# Remote-controlled tracked flail mower, 1800 mm cut

**Who needs it and why**
- Town services and contractors mow road banks, dykes and rough plots that are too steep for a ridden machine.
- They want the operator to stand well clear and steer by radio.
- Their own workshops have hand tools, a drill and a welder, so wearing parts must come from a trade counter.

**What it must do**
- Cut 1800 mm wide, with the height set from the remote between 50 and 120 mm.
- Take scrub stems up to 40 mm.
- Travel at 7 km/h or more.
- Climb 20° straight up on grass. Work across banks of 35°, and stand still there without power.
- Change flails and drive parts on site, with the tracks on.

**Size and mass**
- Drive sideways onto a trailer bed of 2.85 x 1.65 m and be strapped down there.
- 900 kg at most, ready to work.

**Safety**
- A stop from the radio or at the machine brings the cutting tool to rest within 5 s.
- At a working speed of 4 km/h, touching an obstacle stops travel before the body reaches it.
- Pass a thrown-object test as for flail mowers (ISO 4254-12).

**Volume and cost**
- 30 machines a year.
- Direct cost about 20,000 euros, with little money for tooling.

**Our shop**
- A farm machinery maker with milling, turning, sheet and tube work, welding and painting. Regular suppliers do castings, forgings, plastics, rubber, gears, hydraulics and electrics.

## Design

## What the bank asks for

I allow 780 kg for the machine and 33 kg for oil and petrol, so 813 kg or 7.98 kN. On a 20° climb the tracks need 7.98 x sin 20° = 2.7 kN, plus about 0.75 kN of rolling resistance on grass. Standing on 35° they must hold 4.6 kN. Bumps count as 3 g. The flails must swing back from stones, and the rotor must stop in 5 s.

## Rotor between the tracks

A carrier with a mower in front is the obvious layout. Its tracks alone are 1.41 m long, and a housing of some 0.8 m ahead of them makes 2.2 m, against 1.65 m of trailer. So the rotor housing becomes the chassis, with a track unit at each end. This also saves a separate frame.

The price is a strip at each side: the cut ends 900 mm from the middle and the track's outer edge is at 1270, so 370 mm waits for the next pass.

## Two small engines

One engine of 34 kW would usually be liquid-cooled, and would need a divided drive. Two air-cooled 17.2 kW petrol V-twins are stock items of about 38 kg each, and they should help the cost. The right one turns the rotor, the left one the pump.

A hydraulic rotor drive would lose power as heat and need a larger cooler. A belt costs less. Three SPA ribs run from 140 to 176 mm pitch diameter, so 3600 rpm becomes 2860, and 46 N m becomes 58. A centrifugal clutch lets the engine idle with the rotor still. A sprung wheel on the slack run keeps the belt tight: 421 N of spring on a 69 mm lever gives 157 N at 185 mm.

## The rotor

The tip radius of 175 mm gives 52 m/s. Twenty-two forged hammers, 100 wide at 81 mm pitch, overlap by 19 mm. Each pulls about 10 kN at speed (0.83 kg at about 0.13 m), which is 32 MPa in the two shear planes of an M14 bolt. All bolt heads face inboard, so every bolt draws out with the rotor in place.

The tube is 133 x 8 mm S355 with welded lugs. Each hammer stands opposite its twin in the other half, which balances the forces. The stubs are welded in before their journals are ground, as welding would pull a finished journal out of line. They run in UCF208 flange bearings. Only the right shoulder locates the rotor; the left one stands back 5 mm, so a housing welded slightly long or short puts no thrust on the balls.

A spring-applied brake of 45 N m sits on the left stub. With an estimated inertia of 0.654 kg m², 0.654 x 300 / 45 gives 4.4 s.

## Pull against speed

Each sprocket has an orbital motor of 160 cm³. At 14 MPa and 85% it gives 303 N m. The 20° climb asks 3.48 kN x 0.1604 m / 2 = 279 N m. A 200 cm³ motor would pull more, but the same 22 L/min would then give only 6.4 km/h. With 160 cm³ the sprocket turns at 132 rpm, and 14 teeth of 72 mm make 8 km/h. Both pump sections together take 28 of their engine's 46 N m, before losses.

Orbital motors creep under load, so each has a spring-applied brake of 480 N m. A 35° bank asks 367. The outer end of each sprocket runs in a UCF206 bearing, so the motor doesn't carry the track alone.

## Raising the cut

A four-bar lift would keep the housing level, but it multiplies pins and bushes. I use one hinge a side near the rear and one single-acting cylinder. The rotor lies 370 mm ahead of the hinge, so 11° raises it 70 mm. The housing then stands nose up, which I accept.

The housing side weighs about 593 kg, so each cylinder must balance 593 x 9.81 x 0.39 / 2 = 1.1 kN m about the hinge. A 32 mm piston at 14 MPa gives 11.3 kN at 0.49 m, about 5 kN m after friction.

The 50 mm hinge pin takes an estimated 590 N m at rest, or 48 MPa, and peaks at 225 in a 3 g bump; S355 of that size yields at some 325. It has a 5 mm fillet at its shoulder, and a chamfered ring carries the thrust past it. A slotted plate with acetal pads steadies each track unit in front. Its shim is picked at a dry fit, because welded frames don't repeat to tenths.

Oil alone mustn't hold the housing over a fitter's arms. At full lift an M16 x 40 prop screw is turned through each slotted plate into a 22 mm hole in the end plate, up to its head. It carries 1.13 kN m / 0.68 m = 1.7 kN on a 17 mm arm, about 120 MPa in its core. Backed out there for mowing, it would hang in 10 mm of thread and could shake out, so it is kept bolted to the outer plate of the track frame, with its nut in reach through a window.

## Thirty a year: plate, bar and tube

Moulds and casting patterns can't be repaid at this volume. Housing and track frames are laser-cut and folded S355: a 4 mm hood, 10 mm end plates and 6 mm frames. Most brackets are S235, covers 2 mm DC01. Pins, hubs and rollers are turned.

The hood's liner is 450 HB wear plate, 4 mm thick and screwed in. It is folded at 16 mm inside radius, as such plate cracks at the hood's 8 mm. Thirty-six hanging steel flaps close the front, a rubber curtain the rear.

Engines, pump, motors, cylinders, valves, bearings, hammers, tracks and radio are bought.

## Hoses, leads and fluids

Steel pipes cross the rear, and free hose loops of 85 to 95 mm radius follow the lift to the motors. Standard compact DN12 hose (EN 857) asks 130 mm, so a more flexible type must be found or the loops widened. The fuel tank holds 366 x 277 x 234 mm = 23.7 L, room for 22 L and its expansion. The oil tank holds about 24 L to the brim for 19 L of oil. Pick-ups end midway between the tank ends, for side slopes.

The cabinet sits on the rear slope. Leads to the hood and covers end in plugs or stay behind on the housing, so covers come off without undoing a battery lead.

## Feeling an obstacle

A tube bumper pivots on the engine mounts. A cam opens its switch in the first 2° and holds it open for the rest of 35°. Over those 33° the top rail gives 145 mm. I estimate 140 mm to stop from 4 km/h, which is thin.

## Building and servicing

The housing is welded and painted first. The balanced rotor rises into it from below, and its bearings slide on from outside. Engines, tanks and valves follow, then the track units, each already assembled on its frame. Belt and belt covers go on last. The lower belt cover comes out through the 23 mm between case and track, so the belt changes with the tracks on.

With the hood off, a spreader bar lifts the machine by a hole in each bulkhead, 4 kN each. The lashing eyes are not for lifting.

## Check against the brief

- **Cut:** met, 1800 mm wide and 50 to 120 mm high.
- **Stems of 40 mm:** missed where they stand higher than the bumper's lower rail, 0.34 m up at the lowest cut. At the top rail, 0.48 m up, its weight and springs give way at an estimated 150 N, which stops travel and rotor. That is 72 N m at the stem's foot, or 11 MPa. The lower rail gives way at 150 x 165 / 32 = 773 N, or 42 MPa, and green wood breaks at some 50. No bumper can tell a stem from a post, so the buyer must say whether a held button on the radio may override it in scrub. The cutting itself is to be tested.
- **Speed:** met by calculation, 8 km/h against 7, with the rotor at rest.
- **Climb of 20°:** to be tested. The motors give 303 N m at 14 MPa against the 279 needed, but the valve block takes about 0.7 MPa of that, which leaves 288. Pipes, counterbalance valves and return may take only 0.4 MPa more; their losses must be worked out first.
- **Banks of 35°:** the brakes hold, with 480 N m against 367. It doesn't tip sideways: its centre of mass would have to lie 1170 / tan 35° = 1671 mm up, above the whole machine. The tracks' grip on grass and the engines' lubrication at that tilt are to be tested. The engines' maker must also state their tilt limit; if it is lower, they need another sump.
- **Trailer bed:** size met, 2575 of 2850 mm over the bumper's wings and 1475 of 1650 mm from bumper to track. The lashing eyes are to be pull-tested.
- **Mass:** not shown yet. 813 kg with fluids is under the 900, but rests on my allowance; the parts must be summed and the machine weighed.
- **Service on site:** met for hammers, with a prop screw each side under the raised housing; without them only oil would keep it off the fitter's arms. The belt also changes with the tracks on, but it is 43 mm wide and must be turned on edge in the 34 mm between pulley and track. The rotor's pulley, brake and bearings are to be tested: they must slide off between the track's upper and lower runs and be tilted out. So are the track motors, which must draw 55 mm inward. Missed for the sprockets, which come out only with the track off; they need bolted segments.
- **Wearing parts from a trade counter:** met for hammers, belt, bearings and tracks. Missed for hammer bushes, guide pads, sprockets, idlers, rollers, liner, counter-knife, flaps and curtain, which we make. Bushes, sprockets, idlers and rollers must be picked from stock ranges, which may alter the frames. Would the buyer take the other five as spares from us?
- **Tool stop in 5 s:** 4.4 s of braking estimated, to be tested. Radio, relays, brake and clutch must respond within the other 0.6 s, or the brake must be stronger. Proof of standstill is missed: no sensor confirms that the rotor has stopped; one must, and light a lamp only then. Its place at the rotor, its relay and its way into the cabinet, whose 13 openings are all taken, have to be worked out.
- **Obstacle at 4 km/h:** missed in front of the tracks, where the bumper's wings stand only 14 mm ahead of the track noses at the lowest cut, and behind them at a high cut. Missed in reverse too, as there is no bumper at the rear. Ahead of the housing, between the tracks, it is missed too: the lower rail gives only 53 mm of the 140 needed. The top's 145 is to be tested. From 8 km/h the machine overruns the bumper's travel, and the rail passes over low stumps. Each end needs a full-width bumper that reaches down to stumps and yields well over 140 mm everywhere; as 1412 + 2 x 140 = 1692 mm, it must fold for the 1650 mm bed. The valve board halves each motor's 22 L/min until 5 s after the rotor is switched off, which caps travel at 4 km/h while it turns.
- **Thrown objects:** to be tested, the prop screws' holes in the end plates included.
- **Cost:** not costed; prices and shop hours must be summed against the 20,000 euros. Stock engines, the belt drive, the single hinge and tool-free sheet work serve it.

## Bumpers and lamp aren't on the mower yet

The model that follows has none of the changes still asked for above. Bumpers, standstill lamp, motor hoses, stock wearing parts, segmented sprockets and the buyer's answers on the other five and on scrub hold up its release.

design.py (build123d, millimetres) builds the pieces and their assembly, and ends with product, the parts list, where each made piece names the folder of its shop programs. Its other words: bodies: what moves as one, the first standing still; joins: how the copies of a body hold; joints: a tree, each at 0 in the pose drawn; stops: copies that meet at the end of a range; loops: pins that close a linkage; couples: gears, screws, belts and cables; followers: pushed along until they touch; rolls: how it runs on the floor; springs: their two ends; cables: drawn only; order: each copy with the way it comes from, and how far; show: about six seconds of the product at work; along: threaded on before the wire is fixed; bends: pressed aside as the other moves; yearly: how many are made in a year; spec: the ratings, loads, sizes and flows of such a product; drives: what moves each axis; tools: tool points with their payload. Part 1 of 6:

FILE: design.py
"""Remote-controlled tracked flail mower, 1800 mm cut.

x runs across to the machine's left side, y rearward, z up. What the housing carries is sized with the
housing level (50 mm cut); POSE then swings it nose up about the hinge (120 mm cut). Of a pair, copy 1
is on the right (-x) and copy 2 on the left.
"""

from math import acos, asin, atan2, cos, degrees, dist, hypot, pi, radians, sin, sqrt, tan

from build123d import *


SIDES = (-1, 1)
CUT = Mode.SUBTRACT
WELD_GAP = 0.3  # a cut hole is so much wider than the pin that is welded in it
CLEAR = {3: 3.4, 4: 4.5, 5: 5.5, 6: 6.6, 8: 9, 10: 11, 12: 13.5, 14: 15.5, 16: 17.5, 20: 22}
PITCH = {3: 0.5, 4: 0.7, 5: 0.8, 6: 1, 8: 1.25, 10: 1.5, 12: 1.75, 14: 2, 16: 2, 20: 2.5, 21: 1.814, 22: 1.5, 48: 2}
RAIL_TAP, ROD_TAP, POST_TAP, PIN_TAP, AXLE_TAP, END_TAP = 13, 18, 16, 20, 22, 28  # depths of blind threads
SKIN, SKIN_BEND = 2, 3  # all covers
EDGE_BREAK = 0.3  # the cut edges of large steel blanks are brushed on both faces
TRAY_SHIM_T, ROLLER_SHIM_T, GUIDE_SHIM_T = 2, 1, 2  # shims are picked to suit each welded and coated gap
CLINCH_HOLE = {4: 5.4, 5: 6.4}  # self-clinching nuts
WELD_NUT_HOLE = {6: 8, 10: 12.5}  # DIN 929

# Track units
TRACK_X, TRACK_W, TRACK_LINKS = 1170, 200, 43
TRACK_IN, TRACK_BACK, TRACK_OUT, TRACK_PITCH_R = 152, 168, 184, 160.4
AXLE_Z = TRACK_OUT
SPROCKET_Y, WHEELBASE = 565, 1044
IDLER_Y = SPROCKET_Y - WHEELBASE
TEETH, TOOTH_TIP, WHEEL_T = 14, 166, 20
WHEEL_PCD, WHEEL_FLANGE, FLANGE_T = 86, 110, 12
ROLLER_D, ROLLER_PITCH, ROLLER_1 = 104, 235, -180
ROLLER_YS = [ROLLER_1 + k * ROLLER_PITCH for k in range(3)]
ROLLER_Z = TRACK_OUT - TRACK_IN + ROLLER_D / 2
FRAME_GAP, FRAME_T, FRAME_BEND = 104, 6, 12
FRAME_IN, FRAME_OUT = FRAME_GAP / 2, FRAME_GAP / 2 + FRAME_T
FRAME_TOP, FRAME_BOTTOM, FRAME_END, FRAME_ROOF = 295, 60, 385, -300
FRAME_NOSE = [(-424, FRAME_BOTTOM, 30), (-563, 121, 30), (-586, 167, 60), (-572, 245, 30), (-492, FRAME_TOP, 30)]
FRAME_TAIL = [(612, 300, 15), (677, 245, 15), (677, 128, 15), (608, FRAME_BOTTOM, 15)]
WINDOW_W, WINDOW_H, WINDOW_PITCH, WINDOW_MID = 105, 98, 148, (133, 199)
TAIL_T, MOTOR_PLATE_T = 8, 12
MOTOR_FACE = FRAME_OUT + MOTOR_PLATE_T
MOTOR_PILOT, MOTOR_HOLES = 82.55, 106.4  # SAE A two-bolt flange
UCF206 = dict(bore=30, square=108, holes=83, bolt=10, flange=13, high=31, ring=38.1, reach=40.2, grub=6)
UCF208 = dict(bore=40, square=130, holes=102, bolt=14, flange=15, high=36, ring=49.2, reach=51.2, grub=8)
SLIDE_FIT, SEAT_PRESS, JOURNAL_PRESS = 0.02, 0.02, 0.01  # h7 in a flange bearing; M6 and k5 at a ball bearing
FORK_H, FORK_T, FORK_IN, FORK_END, FORK_BRIDGE_T = 60, 8, 43, -165, 20
FORK_GUIDE_Y, FORK_GUIDE_L, FORK_BRIDGE_Y = -245, 130, -183
ABUTMENT_Y, ABUTMENT_T, TENSION_SCREW_L = -78, 20, 150  # the track holds the fork against the screw, whose head and lock nut stay in the first window
FORK_PLAY, FORK_NOTCH, WEB_Y, WEB_T, SPACER_T = 0.6, (30, 35), 375, 8, 2  # the idler goes 49 back to take the track on
SUNK_D, ROLLER_AXLE_BORE = 22.4, 12.5  # ISO 10642 M10 head; M12 bolt

# Height adjustment
HINGE, LIFT = (440, AXLE_Z), 11
POSE = Pos(0, *HINGE) * Rot(-LIFT, 0, 0) * Pos(0, -HINGE[0], -HINGE[1])
BOSS_X, BOSS_L, BOSS_D, BOSS_BORE, BRACKET_T = 850, 120, 70, 55, 8
HINGE_D, BUSH_D, BUSH_L, BUSH_FLANGE, BUSH_RIM = 50, 56, 36, 3, 62  # ISO 2795 flanged bush
HINGE_FILLET, THRUST_T = 5, 8  # a ring bridges the pin's fillet, where 590 N m give 48 MPa at rest and a peak of 225 in a 3 g bump
RAM_TOP, RAM_FOOT, RAM_X, RAM_EYE_W, RAM_PIN = (-55, 290), (-55, 95), 952, 26, 20
GUIDE_PIN, GUIDE_D, GUIDE_T, PAD_D, PAD_T = (-290, 125), 20, 10, 60, 10
GUIDE_ARM, GUIDE_ARM_W, GUIDE_SPRING_L = (-212, 170), 50, 30
GUIDE_SLOT, GUIDE_OVERRUN = 24, 0.4  # the pads guide and the rams stop the lift, so the pin touches no edge of its slot
PROP, PROP_D, PROP_L, PROP_HOLE = (-230, 95), 16, 40, 22  # at full lift, a screw is turned through the guide plate into this hole of the end plate
PROP_PARK = (172, 120)  # for mowing it is bolted here to the track frame, between two rollers and under a window
HINGE_NECK, HINGE_SPIGOT, TOP_PIN_SPIGOT, TOP_PIN_COLLAR, FOOT_PIN_D, PAD_BORE = BOSS_D, 50, 25, 32, 50, GUIDE_D + 0.5
HINGE_SEAL, NIPPLE_X, NIPPLE_THREAD = 4, 933, 5.5  # an O-ring on each bush's flange keeps the grease in
PLAY = 0.2

# Rotor housing
INSIDE, END_T = 915, 10
OUTSIDE = INSIDE + END_T
GUIDE_X = OUTSIDE + GUIDE_SHIM_T + PAD_T + GUIDE_T / 2
HOOD_T, HOOD_BEND, BACK_SLOPE, BACK_TOP, WALL_Y = 4, 8, 28, (205, 425), 486
WALL_TOP = BACK_TOP[1] - (WALL_Y - BACK_TOP[0]) * tan(radians(BACK_SLOPE))
HOOD = [(-350, 183), (-350, 228), (-295, 290), (-200, 322), (-110, 390), (-15, 435), (95, 447), BACK_TOP, (WALL_Y, WALL_TOP), (WALL_Y, 175)]
BACK = Pos(0, *BACK_TOP) * Rot(-BACK_SLOPE, 0, 0)  # on the hood's rear slope: y down it, z off it
LASHING_EYES = [(-514, -250), (238, -250)] + [(s * 795, -322) for s in SIDES]  # they tie the machine down; it is lifted by its bulkheads
CURTAIN_BOLTS, CURTAIN_Z, CURTAIN_T, STRIP_T = [195 * (k - 4.5) for k in range(10)], 207, 5, 4
RIB_Y, RIB_TOP, RIB_END, RIB_HALF, RIB_T = 470, 308, 522, 790, 4
RIB_SLOTS, RIB_SLOT_SIZE = [(side * x, 494) for side in SIDES for x in (110, 290, 470)], (95, 16)
LUG_XS, EYE_X, LUG_T = (-640, 0, 640), 815, 8
RAM_RIB_Y, RAM_RIB_ZS, RAM_RIB_L, RAM_RIB_H, RAM_RIB_T, END_HOLE = -88, (228, 264), 105, 35, 6, (-245, 215)
KNIFE_Y, KNIFE_H = -66, 30
LINER_SPAN, LINER_T, LINER_SCREWS = (-50, 231), 4, [(430 * k, y) for k in range(-2, 3) for y in (18, 140)]
LINER_BEND = 4 * LINER_T  # 450 HB plate cracks at the hood's radius
FLAP_ROD, FLAP_ROD_D, FLAP_W, FLAP_T, FLAP_PITCH, BAY_FLAPS, HANGER_T = (-333, 178), 12, 49, 3, 50, 9, 6
FLAP_BAY = BAY_FLAPS * FLAP_PITCH + HANGER_T
FLAP_XS = [FLAP_BAY * (bay - 1.5) + FLAP_PITCH * (k - (BAY_FLAPS - 1) / 2) for bay in range(4) for k in range(BAY_FLAPS)]

# Rotor and belt drive
ROTOR, TUBE_D, TUBE_WALL, TUBE_HALF = (70, 225), 133, 8, 890
HAMMERS, HAMMER_W, CUT_W, TIP_R, BOLT_R = 22, 100, 1800, 175, 95
# The hammers' places round the tube, in steps, from the middle outward; in the other half each has its twin opposite.
# In this order the rotor is in balance and stays straight at full speed, and no two neighbours can swing into each other
HAMMER_STEP, HAMMER_SLOTS = 360 / HAMMERS, (0, 8, 20, 5, 15, 2, 10, 17, 7, 14, 1)
HAMMER_GAP, HAMMER_LUG_T, HAMMER_BUSH_D, HAMMER_HOLE = 41, 8, 25, 14.5
HAMMER_BUSH_L, HAMMER_GRIP = HAMMER_GAP - 0.3, HAMMER_GAP + 2 * HAMMER_LUG_T  # the bolt draws the lugs onto the bush
HAMMER_BOLT_L, HAMMER_WASHER_T, SKID_Z = 80, 2.5, ROTOR[1] - TIP_R - 15  # the end plates reach below the hammers
STUB_D, STUB_START, DISC_T, SLOT_COVER_T = 45, 752, 8, 4
DISC_D, DISC_SPIGOT, DISC_PLAY, JOURNAL_STOCK = 150, 5, 0.1, 0.9  # the journals are ground between centres after welding
INNER_DISC_X, INNER_DISC_T, TUBE_SEAT = 760, 20, 117.9  # plug-welded in the tube's trued ends
PLUGS = [(x, y, side * (INNER_DISC_X + INNER_DISC_T / 2)) for side in SIDES for x, y in ((1, 0), (0, 1), (-1, 0), (0, -1))]
BEARING_X = OUTSIDE + SLOT_COVER_T
STUB_SHOULDER = BEARING_X + UCF208["reach"] - UCF208["ring"]
END_PLAY = 5  # the right shoulder places the rotor; the left one stands back, and its bearing is locked wherever the welded housing puts it
PULLEY_X, PULLEY_W, PULLEY_HUB, PULLEY_BORE = 986, 50, 36, 35
ROTOR_PD, CLUTCH_PD = 176, 140
GROOVES, GROOVE_W, GROOVE_DEPTH, GROOVE_ANGLE, GROOVE_OVER = (10, 25, 40), 12.7, 14, 38, 2.75  # SPA, ISO 4183
KEY_W, KEY_H, KEY_L, KEY_SEAT = 10, 8, 28, 5  # DIN 6885 A
CASE_X, CASE_OUT, CASE_SPLIT, CASE_BACK_T = OUTSIDE + 4, 1045, 367, 4
CASE_CHIN, CASE_FOOT = (-398, 470), (12, 112)
CASE_TOP = [CASE_CHIN, (-398, 622), (-12, 622)]
CASE_REAR, CASE_LIP, CASE_LOWER_X, CASE_POST_D = 182, 220, 982, 14
CASE_SHELF, CASE_SHELF_SPAN, CASE_TAB, CASE_TAB_SIZE = 373, (-272, 172), (1036, 75), (20, 60)
CASE_POSTS, CASE_BACK_SCREWS, CASE_LAP_XS = [(-255, 405), (85, 405)], [(-15, 405), (135, 390)], (998, 1030)
CASE_SIDE_SCREW, LOWER_POST, CASE_STAY, CASE_STAY_SIZE, CASE_HOLES_Z = (-85, 405), (166, 307), (1000, 520), (100, 50), 425
# The rotor's bearing and the ram's top eye come out through a hatch in the belt case's floor
HATCH_OPENING = [(-92, 232), (-92, 322), (144, 322), (144, 152), (0, 152)]
HATCH_OUTLINE = [(-102, 228), (-102, 346), (154, 346), (154, 215), (169, 190), (169, 168), (148, 142), (-4, 142)]
HATCH_SCREWS = [(-75, 335), (130, 335), (159, 177)]

# A spring-applied brake rides on the left stub, and its fork floats on a stay of the end plate. 45 N m stop the rotor's 29 kJ in 4.4 s
BRAKE_D, BRAKE_L, BRAKE_HUB_D, BRAKE_DISC_D, BRAKE_DISC_T, BRAKE_GLAND = 190, 70, 56, 150, 10, (104, 45, 50)
BRAKE_FORK, BRAKE_FORK_T, BRAKE_STAY_T = (105, 135), 14, 10

# A sprung jockey wheel presses on the back of the belt's slack run with 160 N
JOCKEY_PIVOT, JOCKEY_REACH, JOCKEY_ANGLE, JOCKEY_RANGE = (50, 425), 185, 172, (-23, 14)
JOCKEY_LEVER, JOCKEY_LEVER_ANGLE, JOCKEY_ANCHOR, JOCKEY_T, JOCKEY_TAIL = 80, 130, (-185, 455), 8, 48
JOCKEY_D, JOCKEY_BORE, JOCKEY_RACE, JOCKEY_RACE_L, JOCKEY_SPIGOT = 150, 17, 30, 36, 20
JOCKEY_HUB_D, JOCKEY_HUB_L, JOCKEY_SLEEVE_BORE, JOCKEY_BUSH = 35, 46, 10.5, (23, 20, 20)  # the bush's outside, bore and length
PEG_D, PEG_SPIGOT, PEG_NECK, PEG_L, PEG_GROOVE, JOCKEY_WIRE = 14, 10, 10, 26, 19, 4.5

# Engines and pump
CRANK, CRANK_HIGH, CRANK_D, CRANK_OUT = (-305, 505), 133, 28.575, 101.6  # 1 1/8 x 4 inch keyed shaft
ENGINE_XS = (-915, 650)
ENGINE_FEET = [(x, y) for x in (62, 152) for y in (-92, 92)]
MOUNT_T, MOUNT_OUT, MOUNT_INS, MOUNT_FRONT = 8, 895, (-709, 650), -432
TRAY_TOP, TRAY_REAR, TRAY_DROP = CRANK[1] - CRANK_HIGH, -195, 45
TRAY_SCREWS, TRAY_CORNER, ENGINE_EARTH = [(y, 340) for y in (-410, -245)], (33, 24), (-183, 350)
TIGHTEN, SLACKEN = 12, 18  # with the jockey wheel lifted, the engine slides so far forward and back
BELL_L, BELL_PCD = 140, 165.1
PUMP_HOLES = (71.4, 96)  # group 2 European pump flange
PUMP_PORTS = (-50, -142)

# Bumper
BUMPER_X, BUMPER_PIVOT, BUMPER_D, BUMPER_WALL, BUMPER_BEND = 920, (-400, 312), 25, 2.5, 50
BUMPER_TAIL, BUMPER_ARM, BUMPER_RISE, BUMPER_SLOPE, BUMPER_SWING = 45, 170, 218, 49, 35
RAIL_LOW, RAIL_SIDE, WING_X, WING_DROP = 42, 144, 1275, 105
SLEEVE_D, STOP_D, STOP_L, STOP_AHEAD, CAM_T = 14, 20, 32, 30, 5
SLEEVE_COLLAR, SLEEVE_BORE, PIVOT_HOLE, STOP_BORE = 22, 8.5, SLEEVE_D + 0.2, 8.5
SPRING_TOP, SPRING_FOOT = (-500, 287), (-460, 162)
SWITCH_RISE, SWITCH_GAP, SWITCH_ROLLER, SWITCH_HOLES = 16, 18, 12, [(14, -8), (44, 8)]
# The cam opens the switch in 2 degrees and holds it open. The top rail then gives 145 to 170 more; from 4 km/h the machine stops in 140
CAM_R, CAM_LIFT, CAM_RAMP = 55, 3, 30

# Centre hood
TOP_Z, TOP_HALF, TOP_FRONT, TOP_REAR = 724, 500, -95, 370
NOSE_SLOPE, NOSE_L, NOSE_NECK, NOSE_R, NOSE_WAIST = 60, 545, 135, 520, 505
NOSE_SLOTS, NOSE_SLOT_SPAN = (596, 628, 660), (50, 226)
TAIL_SLOPE, TAIL_L, UNDER_SLOPE, UNDER_L = 40, 250, 56, 215
LOUVRE_W, LOUVRE_PITCH = 12, 30
CHEEK_OUTER, CHEEK_INNER, CHEEK_GAP = [(496, -88), (240, -176)], [(160, -150), (122, -335)], 12
FRONT_LAMP, REAR_LAMP, FRONT_LAMP_HOLES, REAR_LAMP_HOLES = (345, 30), (443, 215), 92, 60
BEACON, BEACON_PCD = (-345, 265), 110
HOOD_SCREWS, HOOD_SIDE_HOLE = [(-35, 688), (170, 688)], (508, 579)
AERIAL, AERIAL_STUD = (-285, 165), 10  # a flat aerial beside the beacon, with the hood as its ground plane
BULKHEAD_T, DECK_Z, DECK_T, DECK_FRONT, DECK_REAR = 6, 464, 6, -70, 362
BULKHEAD_X = TOP_HALF - SKIN - BULKHEAD_T / 2
SHACKLE, SHACKLE_HOLE, SHACKLE_POST = (48, 696), 16, 50  # over the centre of mass: with the hood off, a spreader bar lifts 4 kN on each bulkhead
CAP_PASS = 7  # hood and cover lift off over the filler caps

# Side covers
COVER_Z, COVER_FRONT, COVER_LEFT, COVER_RIGHT, COVER_UPSTAND = 662, -75, 900, 915, 705
COVER_STEP = (-635, -115)  # inboard of the engine, the right cover reaches further forward
LEFT_SCREW, RIGHT_SCREW, EARTH_SCREW = (58, 500), (60, 640), (55, 520)
STOP_BOXES, STOP_BOX_HOLES, STOP_LEAD, ISOLATOR = [(-825, 110), (850, 65)], 48, 76, (-640, 107)
LOOM_SLOT, LOOM_SLOT_W, LEAD_HOLE_D, COVER_POST_T, CABLE_LUG_T = (-670, 545), 24, 12, 8, 2
ISOLATOR_Z, ISOLATOR_D, ISOLATOR_PCD, ISOLATOR_COLLAR, SHELF_T = 646, 41, 54, 44, 6  # on a shelf of the bulkhead: only its knob passes the cover
PORT_HOLE, STOP_SOCKET, SOCKET_IN, SOCKET_OUT, PLUG_END = 16.3, (341, 625), 12, 14, 46  # each lead of a cover or of the hood ends in a plug

# Tanks and what the hood hides
OIL_X, OIL_FRONT, OIL_TOP, OIL_REAR, OIL_FLOOR, OIL_T, OIL_END_T = (540, 885), -10, 565, 462, 452, 3, 4
OIL_FEET = [(x, y) for x in (522, 902) for y in (50, 230)]  # on the rear slope
OIL_FILLER, OIL_FILTER, GAUGE_Y, GAUGE_ZS = (585, 65), (790, 250), 330, (410, 537)
THERMOMETER_X, RETURN_Z = 585, 430  # the filter's outlet ends under the oil
SUCTION_XS, SUCTION_Z, DRAIN, DRAIN_THREAD, COVER_BOSS_D = (575, 620), 480, (820, 335), 16, 20
SUCTION_HOSE, PETROL_HOSE = 28, 11
HOSE_GRIP, FILTER_BORE, FILTER_HOLES, FILTER_PAD_T, DRAIN_L, DRAIN_SEAL_T = 34, 66, 90, 10, 14, 1.5
FUEL_X, FUEL_Y, FUEL_Z, FUEL_FILLER = (-460, -90), (-66, 215), (470, 706), (-276, -3)  # the tank holds 22 L with room to expand
FUEL_FOOT, FUEL_OUTLET = 15, (sum(FUEL_X) / 2, 490)
FUEL_BOSS_D, FUEL_BOSS_L, FUEL_BOSS_SPIGOT, FUEL_VALVE_THREAD, FUEL_VALVE_SIZE, BARB_D = 22, 24, 18, 10, 30, 6
NECK_D, NECK_BORE, NECK_THREAD, FUEL_NECK_L, OIL_NECK_L, FUEL_CAP_D, OIL_CAP_D = 50, 40, 48, 31, 145, 70, 78
SPILL_D, SPILL_H, SPILL_OFFSET, SPILL_Z, SPILL_HOSE = 100, 12, 37, 520, 13  # a collar catches spilt petrol, and a pipe through the tank leads it out at the rear
VALVE_AT, VALVE_FEET = (325, 65), [(x, y) for x in (-137, 137) for y in (-40, 40)]
COOLER_AT, COOLER_FEET, FAN_HIGH = (0, 325), [(x, y) for x in (-174, 174) for y in (-15, 15)], 122
BATTERY_AT, BATTERY_SIZE, BATTERY_Z = (-790, 25), (195, 130, 168), 460
STRAP_PAD_T, STRAP_SQUEEZE = 5, 1

# Control cabinet, square to the rear slope
CABINET = BACK * Pos(-725, 0, 0)
BOX_HALF, BOX_FRONT, BOX_REAR, BOX_FLOOR, BOX_RIM, BOX_LIP = 190, -27, 267, 30, 242.5, 22
LID_OVER, LID_TOP, LID_DROP, LOCK_Y = 5, 250, 26, 14
LID_AXIS, LID_HINGE_X = (BOX_REAR + 13, 232), 135
BOX_SCREWS = [(x, y) for x in (-160, 160) for y in (25, 215)]
GLAND_SPOTS = [(36 * k, 115) for k in range(-4, 5)] + [(x, z) for z in (150, 80) for x in (90, 126)]
STOP_PORT, LAMP_PORT, AERIAL_PORT = 1, 4, 10  # these spots take sockets
BOARD_AT, BOARD_SIZE, BOARD_T, STANDOFF = (55, 115), (160, 100), 1.6, 10
BOARD_HOLES = [(x * (BOARD_SIZE[0] / 2 - 5), y * (BOARD_SIZE[1] / 2 - 5)) for x in (-1, 0, 1) for y in SIDES]
MODULES, MODULE_HOLES = {"Radio receiver": (-90, 185), "Safety relay": (-90, 115), "Fuse and relay box": (-90, 45), "Bumper relay": (55, 212)}, 94
MODULE_HIGH = {"Radio receiver": 42, "Safety relay": 70, "Fuse and relay box": 56, "Bumper relay": 70}
TERMINALS, TERMINAL_H = {"supply": (-62, -42), "radio": (-55, 42), "coils": (37, -42), "engines": (46, 42)}, 14  # on the board

# Pipes across the rear
PIPE_D, PIPE_WALL, PIPE_BEND, PIPE_REACH, FITTING_HALF, FITTING_GRIP = 15, 1.5, 35, 110, 30, 20
PIPE_SPACING, CLAMP_L, CLAMP_W, CLAMP_DEPTH, CLAMP_PLATE_T, CLAMP_BOLT = 29, 53, 30, 13.5, 3, 8  # twin clamp DIN 3015-3, group 2
PIPE_XS, TEE_XS, UNION_X, CLAMP_X = {1: 400, -1: 350}, {1: 515, -1: 745}, 830, 660  # of the upper (1) and the lower (-1) pipe: no two nuts lie side by side
POST_T, POST_W, POST_Y, POST_KNEE = 8, 40, 500, 386
PIPE_FRAMES = [Pos(0, POST_Y, POST_KNEE) * Rot(-BACK_SLOPE, 0, 0) * Pos(0, CLAMP_DEPTH, 72), Pos(0, POST_Y + CLAMP_DEPTH, 495)]
LIFT_PIPE, LIFT_PIPE_D, LIFT_PIPE_HALF, LIFT_TEE_X, LIFT_POST_XS = (521, 385), 10, 800, -230, (-560, 0, 560)


def toward(point, length, angle):
    return point[0] + length * cos(radians(angle)), point[1] + length * sin(radians(angle))


def between(a, b, share):
    return tuple(p + (q - p) * share for p, q in zip(a, b))


def heading(a, b):
    return degrees(atan2(b[1] - a[1], b[0] - a[0]))


def posed(point):
    """A (y, z) point of the level housing, as the lifted housing carries it."""
    return toward(HINGE, dist(HINGE, point), heading(HINGE, point) - LIFT)


def hood_facet(y):
    return next((a, b) for a, b in zip(HOOD, HOOD[1:]) if a[0] <= y <= b[0] and a[0] < b[0])


def hood_z(y):
    a, b = hood_facet(y)
    return between(a, b, (y - a[0]) / (b[0] - a[0]))[1]


def on_hood(x, y):
    return Pos(x, y, hood_z(y)) * Rot(heading(*hood_facet(y)), 0, 0)


def hood_edge(front, rear):
    """The lower edge of a plate that stands on the rotor hood, from its rear end to its front end."""
    return [(rear, hood_z(rear)), *[(y, z, HOOD_BEND + HOOD_T) for y, z in HOOD[::-1] if front < y < rear], (front, hood_z(front))]


def pointing(point, way, across=None):
    """A place whose z axis points this way."""
    return Plane(point, x_dir=across or ((0, 1, 0) if abs(way[0]) > 0.9 else (1, 0, 0)), z_dir=way).location


def outward(side, x, point):
    return pointing((side * x, *point), (side, 0, 0))


def inward(side, x, point):
    return pointing((side * x, *point), (-side, 0, 0))


def path(points, closed):
    """Lines through (u, v, radius) points, with a tangent arc at each corner that has a radius."""
    corners = []
    for k, (u, v, *radius) in enumerate(points):
        here = Vector(u, v)
        if not (radius and radius[0]) or not closed and k in (0, len(points) - 1):
            corners.append([here])
            continue
        back, on = [(Vector(*points[j % len(points)][:2]) - here).normalized() for j in (k - 1, k + 1)]
        half = acos(back.dot(on)) / 2
        run, rise = radius[0] / tan(half), radius[0] / sin(half) - radius[0]
        corners.append([here + back * run, here + (back + on).normalized() * rise, here + on * run])
    pairs = zip(corners, corners[1:] + corners[:1] * closed)
    lines = [Edge.make_line(a[-1], b[0]) for a, b in pairs if (a[-1] - b[0]).length > 1e-6]
    return lines + [Edge.make_three_point_arc(*c) for c in corners if len(c) == 3]


def upright(face):
    return face if face.normal_at().Z > 0 else -face


def outline(points, radius=0):
    """A face inside the points; a third number is that corner's own radius."""
    return upright(Face(Wire(path([p if len(p) == 3 else (*p, radius) for p in points], True))))


def shifted(points, by):
    """The same polyline, moved to the right of its direction."""
    ways = [heading(a, b) for a, b in zip(points, points[1:])]
    turns = [0, *[(b - a + 180) % 360 - 180 for a, b in zip(ways, ways[1:])], 0]
    return [(*toward(p, by / cos(radians(t / 2)), w + t / 2 - 90), t) for p, w, t in zip(points, ways[:1] + ways, turns)]


def folded(points, thickness, bend):
    """The section of a sheet that is folded along the points and lies to their right, with inside radius bend."""
    near = [(u, v, (bend + thickness * (turn < 0)) * bool(turn)) for u, v, turn in shifted(points, 0)]
    far = [(u, v, (bend + thickness * (turn > 0)) * bool(turn)) for u, v, turn in shifted(points, thickness)]
    return outline(near + far[::-1])


def holes(points, d):
    with Locations(*points):
        Circle(d / 2, mode=CUT)


def square(side):
    return [(u * side / 2, v * side / 2) for u in SIDES for v in SIDES]


def circle_of(count, diameter, start=0):
    return [toward((0, 0), diameter / 2, start + k * 360 / count) for k in range(count)]


def rod(d, start, end, mode=Mode.ADD):
    way = Vector(end) - Vector(start)
    add(Solid.make_cylinder(d / 2, way.length, Plane(start, z_dir=way)), mode=mode)


def hexagon(flats, start, end):
    way = Vector(end) - Vector(start)
    add(Solid.extrude(Plane(start, z_dir=way) * outline(circle_of(6, flats / cos(pi / 6))), way))


def block(xs, ys, zs, radius=0, mode=Mode.ADD, at=Location()):
    box = Solid.make_box(xs[1] - xs[0], ys[1] - ys[0], zs[1] - zs[0], Plane((xs[0], ys[0], zs[0])))
    add(at * (box.fillet(radius, box.edges()) if radius else box), mode=mode)


def stepped(steps, bore=None, lead=0.5):
    """The half section of a turned piece. steps and bore: (diameter, length) from z = 0 up; open corners get the lead-in."""
    def side(rows, sign):
        points, z = [], 0
        for k, (d, length) in enumerate(rows):
            r = d / 2
            first = d and (k == 0 or sign * d > sign * rows[k - 1][0] + 2 * lead)
            last = d and (k == len(rows) - 1 or sign * d > sign * rows[k + 1][0] + 2 * lead)
            points += [(r - sign * lead, z), (r, z + lead)] if first else [(r, z)]
            z += length
            points += [(r, z - lead), (r - sign * lead, z)] if last else [(r, z)]
        return points
    return Plane.XZ * outline(side(steps, 1) + side(bore or [(0, sum(length for _, length in steps))], -1)[::-1])


def tap_drill(d):
    return round(d - PITCH[d] + 0.01, 1)


def tapped(d, depth, at):
    """A blind hole for a thread, drilled four pitches deeper than it; at: its mouth, z out of the metal."""
    core, deep = tap_drill(d) / 2, depth + 4 * PITCH[d]
    section = outline([(0, 0), (d / 2, 0), (d / 2, -depth), (core, -depth), (core, -deep), (0, -deep - core * tan(radians(20)))])
    add(at * Solid.revolve(Plane.XZ * section, 360, Axis.Z), mode=CUT)


# ---------------------------------------------------------------- rotor housing

# The hood's two sheets are butt-welded over the counter-knife
HOOD_SEAM = (KNIFE_Y, hood_z(KNIFE_Y))


def make_front_hood():
    with BuildPart() as hood:
        extrude(Plane.YZ * folded([p for p in HOOD if p[0] < KNIFE_Y] + [HOOD_SEAM], HOOD_T, HOOD_BEND), INSIDE, both=True)
        with Locations(*[on_hood(*at) for at in LASHING_EYES]):
            Cylinder(CLEAR[12] / 2, 3 * HOOD_T, mode=CUT)
    return hood.part


def make_rotor_hood():
    with BuildPart() as hood:
        extrude(Plane.YZ * folded([HOOD_SEAM] + [p for p in HOOD if p[0] > KNIFE_Y], HOOD_T, HOOD_BEND), INSIDE, both=True)
        with Locations(*[pointing((x, WALL_Y, CURTAIN_Z), (0, 1, 0)) for x in CURTAIN_BOLTS]):
            Cylinder(CLEAR[8] / 2, 3 * HOOD_T, mode=CUT)
        with Locations(*[BACK * Pos(*at) for at in OIL_FEET], *[on_hood(*at) for at in LINER_SCREWS]):
            Cylinder(CLEAR[8] / 2, 3 * HOOD_T, mode=CUT)
    return hood.part


def make_eye_pad():
    return washer(50, 12, 12)


def make_screw_pad():
    return washer(25, 8, 8)


def make_wear_liner():
    line = [p[:2] for p in shifted([p[:2] for p in hood_edge(*LINER_SPAN)[::-1]], HOOD_T)]
    with BuildPart() as liner:
        extrude(Plane.YZ * folded(line, LINER_T, LINER_BEND), INSIDE - 15, both=True)
        with Locations(*[on_hood(*at) * Pos(0, 0, -HOOD_T) for at in LINER_SCREWS]):
            Cylinder(CLEAR[8] / 2, 3 * LINER_T, mode=CUT)
    return liner.part


def make_end_plate():
    crest = [(u, v, 25) for u, v, _ in shifted(HOOD[1:-1], -12)[1:-1]]
    ear = [(-362, 132, 10), (SPRING_FOOT[0] - 13, SPRING_FOOT[1] - 13, 8), (SPRING_FOOT[0] - 13, SPRING_FOOT[1] + 13, 8), (-362, 195, 10)]
    with BuildPart() as plate:
        with BuildSketch(Plane.YZ):
            add(outline([*ear, (-362, 233, 25), *crest, (500, 282, 25), (500, 145, 25), (390, 70, 40), (260, SKID_Z, 40), (-120, SKID_Z, 40), (-310, 70, 40)]))
            # The rotor's stub rises through this slot
            with Locations((ROTOR[0], ROTOR[1] - 100)):
                SlotCenterToCenter(200, STUB_D + 5, rotation=90, mode=CUT)
            holes([(ROTOR[0] + u, ROTOR[1] + v) for u, v in square(UCF208["holes"])], CLEAR[UCF208["bolt"]])
            holes([HINGE], BOSS_D + WELD_GAP)
            holes([RAM_TOP], TOP_PIN_SPIGOT + WELD_GAP)
            holes([GUIDE_PIN], GUIDE_D + WELD_GAP)
            holes([FLAP_ROD], FLAP_ROD_D + 0.5)
            holes([(SPRING_FOOT[0] + 2, SPRING_FOOT[1])], 10.5)
            holes(CASE_BACK_SCREWS, 8)
            holes([JOCKEY_PIVOT], 10)
            holes([END_HOLE], 11)
            holes([PROP], PROP_HOLE)
        extrude(amount=END_T / 2, both=True)
    return plate.part


def make_ram_rib():
    """It stiffens the end plate ahead of the ram's top pin."""
    with BuildPart() as rib:
        with BuildSketch():
            add(outline([(0, 0), (0, -RAM_RIB_L), (4, -RAM_RIB_L), (RAM_RIB_H, -15, 4), (RAM_RIB_H, 0, 4)]))
        extrude(amount=RAM_RIB_T / 2, both=True)
    return rib.part


def make_brake_stay():
    (front, rear), reach = BRAKE_FORK, PULLEY_X + BRAKE_FORK_T + END_PLAY - OUTSIDE
    with BuildPart() as stay:
        with BuildSketch():
            add(outline([(0, front), (reach, front, 4), (reach, rear + 5, 4), (0, rear + 35)]))
        extrude(amount=BRAKE_STAY_T / 2, both=True)
    return stay.part


def make_counter_knife():
    with BuildPart() as knife:
        with BuildSketch(Plane.XZ):
            Rectangle(2 * INSIDE - 30, KNIFE_H, align=(Align.CENTER, Align.MAX))
            with Locations((0, -KNIFE_H)), GridLocations(81, 1, 21, 1):
                Circle(14, mode=CUT)
        extrude(amount=4, both=True)
    return knife.part


def make_rod_hanger():
    inner = [p[:2] for p in shifted(HOOD[:3], HOOD_T)]
    with BuildPart() as hanger:
        with BuildSketch(Plane.YZ):
            add(outline([(inner[0][0], 163, 8), (*inner[1], HOOD_BEND + 1), between(inner[1], inner[2], 0.5), (-315, 163, 8)]))
            holes([FLAP_ROD], FLAP_ROD_D + 0.5)
        extrude(amount=HANGER_T / 2, both=True)
    return hanger.part


def make_flap_rod():
    with BuildPart() as bar:
        Cylinder(FLAP_ROD_D / 2, 2 * OUTSIDE)
        for side in SIDES:
            tapped(6, ROD_TAP, pointing((0, 0, side * OUTSIDE), (0, 0, side)))
    return bar.part


FLAP_CURL, FLAP_CURL_R, FLAP_DROP, FLAP_TOE, FLAP_KINK = 270, FLAP_ROD_D / 2 + 0.5, 82, 42, 28


def make_flap():
    outer, knee = FLAP_CURL_R + FLAP_T, (-FLAP_CURL_R - FLAP_T, -FLAP_DROP)
    with BuildPart() as flap:
        with BuildSketch(Plane.YZ):
            Circle(outer)
            Circle(FLAP_CURL_R, mode=CUT)
            add(outline([(0, 0), (-2 * outer, 0), (-2 * outer, -2 * outer), toward((0, 0), 2 * outer, 180 - FLAP_CURL)]), mode=CUT)
            add(folded([toward(knee, FLAP_TOE, FLAP_KINK - 90), knee, (-outer, 0)], FLAP_T, FLAP_T))
        extrude(amount=FLAP_W / 2, both=True)
    return flap.part


def make_curtain():
    with BuildPart() as curtain:
        with BuildSketch(Plane.XZ):
            with Locations((0, 19)):
                Rectangle(2 * INSIDE - 4, 212, align=(Align.CENTER, Align.MAX))
            holes([(x, 0) for x in CURTAIN_BOLTS], CLEAR[8])
        extrude(amount=CURTAIN_T / 2, both=True)
    return curtain.part


def make_curtain_strip():
    with BuildPart() as strip:
        with BuildSketch(Plane.XZ):
            RectangleRounded(2 * INSIDE - 4, 40, 4)
            holes([(x, 0) for x in CURTAIN_BOLTS], CLEAR[8])
        extrude(amount=STRIP_T / 2, both=True)
    return strip.part


def make_rear_rib():
    with BuildPart() as rib:
        extrude(Plane.YZ * folded([(RIB_Y, hood_z(RIB_Y)), (RIB_Y, RIB_TOP), (RIB_END, RIB_TOP)], RIB_T, RIB_T), RIB_HALF, both=True)
        with BuildSketch(Plane.XY.offset(RIB_TOP)):
            with Locations(*RIB_SLOTS):
                SlotOverall(*RIB_SLOT_SIZE)
        extrude(amount=-RIB_T, mode=CUT)
    return rib.part


def make_rear_lug():
    under = RIB_TOP - RIB_T
    with BuildPart() as lug:
        with BuildSketch(Plane.YZ):
            add(outline([(WALL_Y, 234), (552, 275, 12), (552, 330, 10), (RIB_END + 1, 330, 6), (RIB_END + 1, under), (RIB_Y + 3 * RIB_T, under),
                         (RIB_Y + RIB_T + 1, under - 2 * RIB_T), (RIB_Y + RIB_T + 1, hood_z(RIB_Y + RIB_T + 1)), (WALL_Y, WALL_TOP, 3)]))
            holes([(536, 289)], 13)
        extrude(amount=LUG_T / 2, both=True)
    return lug.part


def make_tie_eye():
    with BuildPart() as eye:
        with BuildSketch(Plane.YZ):
            add(outline([(WALL_Y, 232), (552, 232, 26), (552, 285, 26), (WALL_Y, 285)]))
            holes([(526, 258.5)], 30)
        extrude(amount=LUG_T / 2, both=True)
    return eye.part


def cheek_outline():
    top = TRAY_TOP - MOUNT_T
    return outline([(MOUNT_FRONT, top, 4), (-160, top, 4), *hood_edge(HOOD[1][0] + 4, -160), (-398, 245, 20), (MOUNT_FRONT, 290, 20)])


def tension_slots(points, width):
    """The engine slides in these to take the belt on, and to suit its length."""
    with Locations(*moved(points, ((SLACKEN - TIGHTEN) / 2, 0))):
        SlotCenterToCenter(SLACKEN + TIGHTEN, width, mode=CUT)


def make_inner_cheek():
    with BuildPart() as cheek:
        with BuildSketch(Plane.YZ):
            add(cheek_outline())
            tension_slots(TRAY_SCREWS, CLEAR[8])
            holes([ENGINE_EARTH], 8)
        extrude(amount=MOUNT_T / 2, both=True)
    return cheek.part


def bumper_stops():
    reach, gap = STOP_AHEAD, (BUMPER_D + STOP_D) / 2
    return [(BUMPER_PIVOT[0] + reach, BUMPER_PIVOT[1] + gap), toward(toward(BUMPER_PIVOT, reach, -BUMPER_SWING), gap, -BUMPER_SWING - 90)]


CAM_REST = degrees(asin(SWITCH_RISE / (CAM_R + SWITCH_ROLLER / 2)))  # where the switch's roller lies on the cam
SWITCH_AT = (toward(BUMPER_PIVOT, CAM_R + SWITCH_ROLLER / 2, CAM_REST)[0] - SWITCH_ROLLER / 2 + SWITCH_GAP, BUMPER_PIVOT[1] + SWITCH_RISE)


def make_outer_cheek():
    with BuildPart() as cheek:
        with BuildSketch(Plane.YZ):
            add(cheek_outline())
            tension_slots(TRAY_SCREWS, CLEAR[8])
            holes([BUMPER_PIVOT], CLEAR[8])
            holes(bumper_stops(), 8)
            holes([(SWITCH_AT[0] + u, SWITCH_AT[1] + v) for u, v in SWITCH_HOLES], 4)
        extrude(amount=MOUNT_T / 2, both=True)
    return cheek.part


def engine_tray(left, right):
    """A channel between two cheeks; x from the engine's output face, y from its crankshaft, z from its feet."""
    length, mid = TRAY_REAR - MOUNT_FRONT, (TRAY_REAR + MOUNT_FRONT) / 2 - CRANK[0]
    with BuildPart() as tray:
        section = folded([(left, -TRAY_DROP), (left, 0), (right, 0), (right, -TRAY_DROP)], MOUNT_T, 1.5 * MOUNT_T)
        extrude(Plane.XZ.offset(-mid) * section, length / 2, both=True)
        with Locations(*ENGINE_FEET):
            Cylinder(CLEAR[10] / 2, 3 * MOUNT_T, mode=CUT)
        # The rear corners clear the rotor hood when the belt is slackened
        corner = moved([(0, 0), (0, TRAY_CORNER[1]), (-TRAY_CORNER[0], 0)], (TRAY_REAR - CRANK[0], -TRAY_DROP))
        extrude(Plane.YZ.offset(left) * outline(corner), right - left, mode=CUT)
        # A notch passes the tip of the bumper stop's screw, wherever the engine is slid
        y, z = moved(bumper_stops(), (-CRANK[0], -TRAY_TOP))[0]
        block((left, right), (y - SLACKEN - 5, y + TIGHTEN + 5), (-TRAY_DROP, z + 5.5), mode=CUT)
        for y, z in TRAY_SCREWS:
            rod(8, (left, y - CRANK[0], z - TRAY_TOP), (right, y - CRANK[0], z - TRAY_TOP), CUT)
    return tray.part


def make_right_tray():
    return engine_tray(MOUNT_T - MOUNT_OUT - ENGINE_XS[0], MOUNT_INS[0] - MOUNT_T - TRAY_SHIM_T - ENGINE_XS[0])


def make_left_tray():
    return engine_tray(MOUNT_INS[1] + MOUNT_T + TRAY_SHIM_T - ENGINE_XS[1], MOUNT_OUT - MOUNT_T - ENGINE_XS[1])


def make_tray_shim():
    with BuildPart() as shim:
        with BuildSketch(Plane.YZ):
            with Locations(between(*TRAY_SCREWS, 0.5)):
                RectangleRounded(dist(*TRAY_SCREWS) + 30, 22, 4)
            holes(TRAY_SCREWS, CLEAR[8])
        extrude(amount=TRAY_SHIM_T / 2, both=True)
    return shim.part


def make_bulkhead():
    with BuildPart() as wall:
        with BuildSketch(Plane.YZ):
            add(outline([(DECK_FRONT, 716, 8), (330, 716, 8), (DECK_REAR, 672, 8), *hood_edge(DECK_FRONT, DECK_REAR)]))
            for front, rear in ((-35, SHACKLE[0] - SHACKLE_POST / 2), (SHACKLE[0] + SHACKLE_POST / 2, 320)):
                add(outline([(front, 490), (rear, 490), (rear, 660), (front, 660)], 20), mode=CUT)
            holes(HOOD_SCREWS, 6)
            holes([SHACKLE], SHACKLE_HOLE)
            holes([STOP_SOCKET], PORT_HOLE)
        extrude(amount=BULKHEAD_T / 2, both=True)
    return wall.part


def make_isolator_shelf():
    (x, y), half, root = ISOLATOR, ISOLATOR_PCD / 2 + 10, -BULKHEAD_X - BULKHEAD_T / 2
    front, rear = SHACKLE[0] - SHACKLE_POST / 2, SHACKLE[0] + SHACKLE_POST / 2
    with BuildPart() as shelf:
        with BuildSketch():
            add(outline([(root, front), (root, rear), (x + half, y + half - 5, 15), (x - half, y + half - 5, 15), (x - half, y - half, 15)]))
            holes([ISOLATOR], ISOLATOR_D + 1)
            holes(moved(circle_of(2, ISOLATOR_PCD), ISOLATOR), 4)
        extrude(amount=-SHELF_T)
    return shelf.part


def fuel_feet():
    return [(x, y) for x in (FUEL_X[0] - FUEL_FOOT, FUEL_X[1] + FUEL_FOOT) for y in (FUEL_Y[0] + 30, FUEL_Y[1] - 30)]


def moved(points, by):
    return [(u + by[0], v + by[1]) for u, v in points]


DECK_OPENINGS = [((-295, 130), 220), ((55, 110), 180)]  # centre and width


def make_deck():
    half = BULKHEAD_X - BULKHEAD_T / 2
    with BuildPart() as deck:
        with BuildSketch():
            add(outline([(-half, DECK_FRONT), (half, DECK_FRONT), (half, DECK_REAR), (-half, DECK_REAR)], 3))
            for centre, width in DECK_OPENINGS:
                with Locations(centre):
                    RectangleRounded(width, 280, 30, mode=CUT)
            holes(fuel_feet() + moved(VALVE_FEET, VALVE_AT) + moved(COOLER_FEET, COOLER_AT), 6)
        extrude(amount=-DECK_T)
    return deck.part


STRAP_FEET = [(0, s * (BATTERY_SIZE[1] / 2 + 20)) for s in SIDES]


def make_battery_tray():
    front, rear, half = BATTERY_AT[1] - 105, BATTERY_AT[1] + 135, BATTERY_SIZE[0] / 2 + PLAY
    with BuildPart() as tray:
        section = folded([(front, hood_z(front + 4)), (front, BATTERY_Z), (rear, BATTERY_Z), (rear, hood_z(rear - 4))], 4, 4)
        extrude(Plane.YZ * section, half - 4, both=True)
        lips = folded([(-half, BATTERY_Z + 25), (-half, BATTERY_Z), (half, BATTERY_Z), (half, BATTERY_Z + 25)], 4, 4)
        extrude(Plane.XZ.offset(-BATTERY_AT[1]) * lips, 50, both=True)
        with Locations(*[(0, BATTERY_AT[1] + y, BATTERY_Z) for _, y in STRAP_FEET]):
            Cylinder(WELD_NUT_HOLE[6] / 2, 12, mode=CUT)
    return tray.part


STRAP_W, STRAP_BEND, STRAP_HALF = 30, 3, BATTERY_SIZE[1] / 2 + PLAY + SKIN / 2
STRAP_LINE = [(side * (STRAP_HALF + y), z + SKIN / 2) for side in SIDES for y, z in ((0, BATTERY_SIZE[2] + STRAP_PAD_T - STRAP_SQUEEZE), (0, 0), (30, 0))[::side]]


def make_battery_strap():
    with BuildPart() as strap:
        extrude(Plane.YZ * folded([p[:2] for p in shifted(STRAP_LINE, -SKIN / 2)], SKIN, STRAP_BEND), STRAP_W / 2, both=True)
        with Locations(*STRAP_FEET):
            Cylinder(CLEAR[6] / 2, 3 * SKIN, mode=CUT)
    return strap.part


def make_strap_pad():
    with BuildPart() as pad:
        with BuildSketch():
            RectangleRounded(STRAP_W, BATTERY_SIZE[1] - 20, 3)
        extrude(amount=STRAP_PAD_T)
    return pad.part


def make_cover_post():
    with BuildPart() as post:
        with BuildSketch(Plane.YZ):
            add(outline([(RIGHT_SCREW[0] - 20, 654, 8), (RIGHT_SCREW[0] + 20, 654, 8), *hood_edge(RIGHT_SCREW[0] - 50, RIGHT_SCREW[0] + 30)]))
            holes([RIGHT_SCREW], 6)
            holes([EARTH_SCREW], 8)
        extrude(amount=COVER_POST_T / 2, both=True)
    return post.part


RAIL_W, RAIL_SPAN = 20, (5, 235)


def make_cabinet_rail():
    with BuildPart() as rail:
        with BuildSketch(Plane.XZ.offset(-RAIL_SPAN[1])):
            Rectangle(RAIL_W, BOX_FLOOR)
        extrude(amount=RAIL_SPAN[1] - RAIL_SPAN[0])
        for _, y in BOX_SCREWS[:2]:
            tapped(6, RAIL_TAP, Pos(0, y, BOX_FLOOR / 2))
    return rail.part

def pipe_post(side):
    clamp = PIPE_FRAMES[side > 0] * Pos(0, -CLAMP_DEPTH, 0)
    top = (clamp * Pos(0, 0, CLAMP_L / 2 + 5)).position
    line = [(top.Y, top.Z), *[(POST_Y, POST_KNEE)] * (side < 0), (POST_Y, RIB_TOP)]
    with BuildPart() as post:
        extrude(Plane.YZ * folded(line, POST_T, POST_T), POST_W / 2, both=True)
        with Locations(clamp * Rot(90, 0, 0)):
            Cylinder(CLAMP_BOLT / 2, 3 * POST_T, mode=CUT)
    return post.part


def make_right_pipe_post():
    return pipe_post(-1)


def make_left_pipe_post():
    return pipe_post(1)


LIFT_CLAMP_DEPTH, LIFT_CLAMP_SCREW = 11, -14


def make_lift_pipe_post():
    with BuildPart() as post:
        with BuildSketch(Plane.XZ):
            add(outline([(-15, RIB_TOP), (15, RIB_TOP), (15, LIFT_PIPE[1] + 12, 5), (-15, LIFT_PIPE[1] + 12, 5)]))
            holes([(0, LIFT_PIPE[1] + LIFT_CLAMP_SCREW)], 6)
        extrude(amount=POST_T)
    return post.part


# ---------------------------------------------------------------- height adjustment

def make_hinge_boss():
    with BuildPart() as boss:
        revolve(stepped([(BOSS_D, BOSS_L)], [(BUSH_D, BOSS_L)]), Axis.Z)
        rod(6, (0, 0, NIPPLE_X - BOSS_X), (BOSS_D, 0, NIPPLE_X - BOSS_X), CUT)
    return boss.part


def make_boss_bracket():  # ties the boss's inner end to the hood
    top, corner, _ = [p[:2] for p in shifted(HOOD[-3:], HOOD_T)]
    front, low = between(top, corner, 0.62), HINGE[1] - BOSS_D / 2 - 14
    with BuildPart() as bracket:
        with BuildSketch(Plane.YZ):
            add(outline([(*front, 0), (*corner, HOOD_BEND + 1), (corner[0], low, 20), (front[0] + 12, low, 30)]))
            holes([HINGE], BOSS_D + WELD_GAP)
        extrude(amount=BRACKET_T / 2, both=True)
    return bracket.part


HINGE_JOURNAL = BOSS_L + 2 * BUSH_FLANGE + 2 * PLAY + THRUST_T
HINGE_PIN_X = BOSS_X - BUSH_FLANGE - PLAY


def make_hinge_pin():
    neck = TRACK_X - MOTOR_FACE - HINGE_PIN_X - HINGE_JOURNAL
    with BuildPart() as pin:
        revolve(stepped([(HINGE_D - 0.12, HINGE_JOURNAL), (HINGE_NECK, neck), (HINGE_SPIGOT, MOTOR_FACE - FRAME_IN)], lead=1), Axis.Z)
        shoulder = pin.edges().filter_by(GeomType.CIRCLE).filter_by_position(Axis.Z, HINGE_JOURNAL - 0.1, HINGE_JOURNAL + 0.1)
        fillet(shoulder.sort_by(SortBy.RADIUS)[0], HINGE_FILLET)
        tapped(12, END_TAP, Rot(180, 0, 0))
    return pin.part


THRUST_BORE = HINGE_D + 0.1


def make_thrust_ring():
    with BuildPart() as collar:
        revolve(stepped([(HINGE_NECK, THRUST_T)], [(THRUST_BORE, THRUST_T)]), Axis.Z)
        with Locations((0, 0, THRUST_T)):
            Cone(THRUST_BORE / 2, THRUST_BORE / 2 + HINGE_FILLET, HINGE_FILLET, align=(Align.CENTER, Align.CENTER, Align.MAX), mode=CUT)
    return collar.part


RAM_JOURNAL = RAM_EYE_W + 2 * PLAY
RAM_PIN_X = RAM_X - RAM_JOURNAL / 2


def make_ram_top_pin():
    with BuildPart() as pin:
        revolve(stepped([(TOP_PIN_SPIGOT, END_T), (TOP_PIN_COLLAR, RAM_PIN_X - OUTSIDE), (RAM_PIN - 0.08, RAM_JOURNAL)]), Axis.Z)
        tapped(8, PIN_TAP, Pos(0, 0, RAM_PIN_X + RAM_JOURNAL - INSIDE))
    return pin.part


def make_ram_foot_pin():
    with BuildPart() as pin:
        revolve(stepped([(RAM_PIN - 0.08, RAM_JOURNAL), (FOOT_PIN_D, TRACK_X + FRAME_IN - RAM_PIN_X - RAM_JOURNAL)]), Axis.Z)
        tapped(8, PIN_TAP, Rot(180, 0, 0))
    return pin.part


GUIDE_STACK = GUIDE_SHIM_T + 2 * PAD_T + GUIDE_T + 4 + GUIDE_SPRING_L  # shim, pad, guide, pad, washer, spring
GUIDE_THREAD_D, GUIDE_THREAD, SPRING_CAP_T = 12, 18, 6


def make_guide_pin():
    with BuildPart() as pin:
        revolve(stepped([(GUIDE_D, END_T + GUIDE_STACK), (GUIDE_THREAD_D + 0.2, 2), (GUIDE_THREAD_D - 2.6, 3.5), (GUIDE_THREAD_D, GUIDE_THREAD)]), Axis.Z)
    return pin.part


def make_guide_pad():
    with BuildPart() as pad:
        revolve(stepped([(PAD_D, PAD_T)], [(PAD_BORE, PAD_T)], 1), Axis.Z)
    return pad.part


def make_guide_plate():
    radius, low = dist(HINGE, GUIDE_PIN), heading(HINGE, GUIDE_PIN)
    with BuildPart() as plate:
        with BuildSketch(Plane.YZ):
            add(outline([(-324, 90, 30), (-324, 300, 30), (-255, 300, 30), (-172, 208, 15), (-172, 132, 15), (-255, 90, 30)]))
            SlotArc(Edge.make_three_point_arc(*[toward(HINGE, radius, low - lift) for lift in (-GUIDE_OVERRUN, LIFT / 2, LIFT + GUIDE_OVERRUN)]), GUIDE_SLOT, mode=CUT)
            holes([posed(PROP)], PROP_D)  # tapped M16 for the prop screw
        extrude(amount=GUIDE_T / 2, both=True)
    return plate.part


GUIDE_ARM_L, GUIDE_ARM_WALL = TRACK_X - FRAME_OUT - GUIDE_X - GUIDE_T / 2, 4


def make_guide_arm():
    with BuildPart() as arm:
        with BuildSketch():
            RectangleRounded(GUIDE_ARM_W, GUIDE_ARM_W, 2 * GUIDE_ARM_WALL)
            RectangleRounded(GUIDE_ARM_W - 2 * GUIDE_ARM_WALL, GUIDE_ARM_W - 2 * GUIDE_ARM_WALL, GUIDE_ARM_WALL, mode=CUT)
        extrude(amount=GUIDE_ARM_L)
    return arm.part


def washer(outside, bore, thickness):
    with BuildPart() as disc:
        with BuildSketch():
            Circle(outside / 2)
            Circle(bore / 2, mode=CUT)
        extrude(amount=thickness)
    return disc.part


def make_pulley_washer():
    return washer(48, CLEAR[12], 6)


def make_hinge_washer():
    return washer(HINGE_NECK, CLEAR[12], 6)


def make_pin_washer():
    return washer(32, CLEAR[8], 4)


def make_guide_shim():
    """Picked after a dry fit, from 0.5 to 4 thick, so that the inner pad meets the guide plate with the hinge in the middle of its end play."""
    return washer(PAD_D, PAD_BORE, GUIDE_SHIM_T)


def make_spring_seat():
    return washer(50, PAD_BORE, 4)


def make_spring_cap():
    return washer(40, GUIDE_THREAD_D + 0.5, SPRING_CAP_T)


GUIDE_SPRING = dict(outer=32, wire=4.5, active_coils=3, free_length=38, fitted_length=GUIDE_SPRING_L)
BUMPER_SPRING = dict(outer=20, wire=2.5, active_coils=32, free_length=115, fitted_length=round(dist(SPRING_TOP, SPRING_FOOT), 1))
JOCKEY_AT, JOCKEY_HOOK = toward(JOCKEY_PIVOT, JOCKEY_REACH, JOCKEY_ANGLE), toward(JOCKEY_PIVOT, JOCKEY_LEVER, JOCKEY_LEVER_ANGLE)
JOCKEY_PULL, HOOK_REACH = heading(JOCKEY_ANCHOR, JOCKEY_HOOK), (PEG_NECK + JOCKEY_WIRE) / 2
JOCKEY_SPRING = dict(outer=34, wire=JOCKEY_WIRE, active_coils=19, free_length=150, fitted_length=round(dist(JOCKEY_HOOK, JOCKEY_ANCHOR) + 2 * HOOK_REACH, 1))


def coil(outer, wire, fitted_length, **_):
    return washer(outer, outer - 2 * wire, fitted_length)


def make_guide_spring():
    return coil(**GUIDE_SPRING)


def make_bumper_spring():
    return coil(**BUMPER_SPRING)


def make_jockey_spring():
    return coil(**JOCKEY_SPRING)


# ---------------------------------------------------------------- track units

def roller_holes():
    holes([(y, ROLLER_Z) for y in ROLLER_YS], CLEAR[12])


def make_frame_inner():
    with BuildPart() as plate:
        with BuildSketch(Plane.YZ):
            add(outline(FRAME_NOSE + [(FRAME_TAIL[0][0], FRAME_TOP, 15)] + FRAME_TAIL[1:]))
            roller_holes()
            holes([(SPROCKET_Y, AXLE_Z)], 130)
            holes([HINGE], HINGE_SPIGOT + WELD_GAP)
            holes([RAM_FOOT], FOOT_PIN_D + WELD_GAP)
        extrude(amount=FRAME_T / 2, both=True)
    return plate.part


def frame_outer(side):
    """The windowed outer plate, with the roof folded over to the inner plate; x from the track's middle."""
    crease = FRAME_TOP - FRAME_BEND - FRAME_T
    relief = [(FRAME_ROOF - 8, FRAME_TOP, 3), (FRAME_ROOF - 8, crease - 8, 3), (FRAME_ROOF, crease - 8, 3), (FRAME_ROOF, crease)]
    roof = [(side * FRAME_OUT, crease - 1), (side * FRAME_OUT, FRAME_TOP), (-side * FRAME_IN, FRAME_TOP)]
    with BuildPart() as plate:
        with BuildSketch(Plane.YZ.offset(side * (FRAME_IN + FRAME_T / 2))):
            add(outline(FRAME_NOSE + relief + [(FRAME_END, crease), (FRAME_END, FRAME_BOTTOM)]))
            with Locations(WINDOW_MID), GridLocations(WINDOW_PITCH, 1, 3, 1):
                RectangleRounded(WINDOW_W, WINDOW_H, 8, mode=CUT)
            holes([PROP_PARK], CLEAR[PROP_D])
            roller_holes()
        extrude(amount=FRAME_T / 2, both=True)
        extrude(Plane.XZ.offset(-FRAME_END) * folded(roof[::-side], FRAME_T, FRAME_BEND), FRAME_END - FRAME_ROOF)
    return plate.part


def make_right_frame_outer():
    return frame_outer(-1)


def make_left_frame_outer():
    return frame_outer(1)


def make_tail_plate():
    with BuildPart() as plate:
        with BuildSketch(Plane.YZ):
            add(outline([(FRAME_END - 20, FRAME_BOTTOM, 4), (FRAME_END - 20, FRAME_TAIL[0][1], 4)] + FRAME_TAIL))
            holes([(SPROCKET_Y, AXLE_Z)], 40)
            holes(moved(square(UCF206["holes"]), (SPROCKET_Y, AXLE_Z)), WELD_NUT_HOLE[UCF206["bolt"]])
        extrude(amount=TAIL_T / 2, both=True)
    return plate.part


def make_motor_plate():
    with BuildPart() as plate:
        with BuildSketch(Plane.YZ):
            add(outline([(375, 125), (375, 243), (440, 282), (605, 282), (664, 235), (664, 133), (605, 86), (440, 86)], 15))
            holes([(SPROCKET_Y, AXLE_Z)], MOTOR_PILOT + 0.25)
            holes(moved(circle_of(2, MOTOR_HOLES), (SPROCKET_Y, AXLE_Z)), 12)
            holes([HINGE], HINGE_SPIGOT + WELD_GAP)
        extrude(amount=MOTOR_PLATE_T / 2, both=True)
    return plate.part


def make_frame_web():  # leads the hinge's moment into both side plates
    top, cut = FRAME_TOP - FRAME_T, FRAME_BEND + 1
    half = [(FRAME_IN, FRAME_BOTTOM + 10), (FRAME_IN, top - cut), (FRAME_IN - cut, top)]
    with BuildPart() as web:
        extrude(Plane.XZ * outline(half + [(-x, z) for x, z in half[::-1]]), WEB_T / 2, both=True)
    return web.part


def make_fork_guide():
    with BuildPart() as plate:
        with BuildSketch():
            RectangleRounded(FRAME_GAP, FORK_GUIDE_L, 3)
            with Locations((0, -FORK_GUIDE_L / 2)):
                RectangleRounded(FORK_NOTCH[0], 2 * FORK_NOTCH[1], 5, mode=CUT)
        extrude(amount=FRAME_T / 2, both=True)
    return plate.part


def make_abutment():
    with BuildPart() as plate:
        with BuildSketch(Plane.XZ):
            RectangleRounded(FRAME_GAP, FORK_H + 10, 3)
            Circle(20 / 2, mode=CUT)
        extrude(amount=ABUTMENT_T / 2, both=True)
    return plate.part
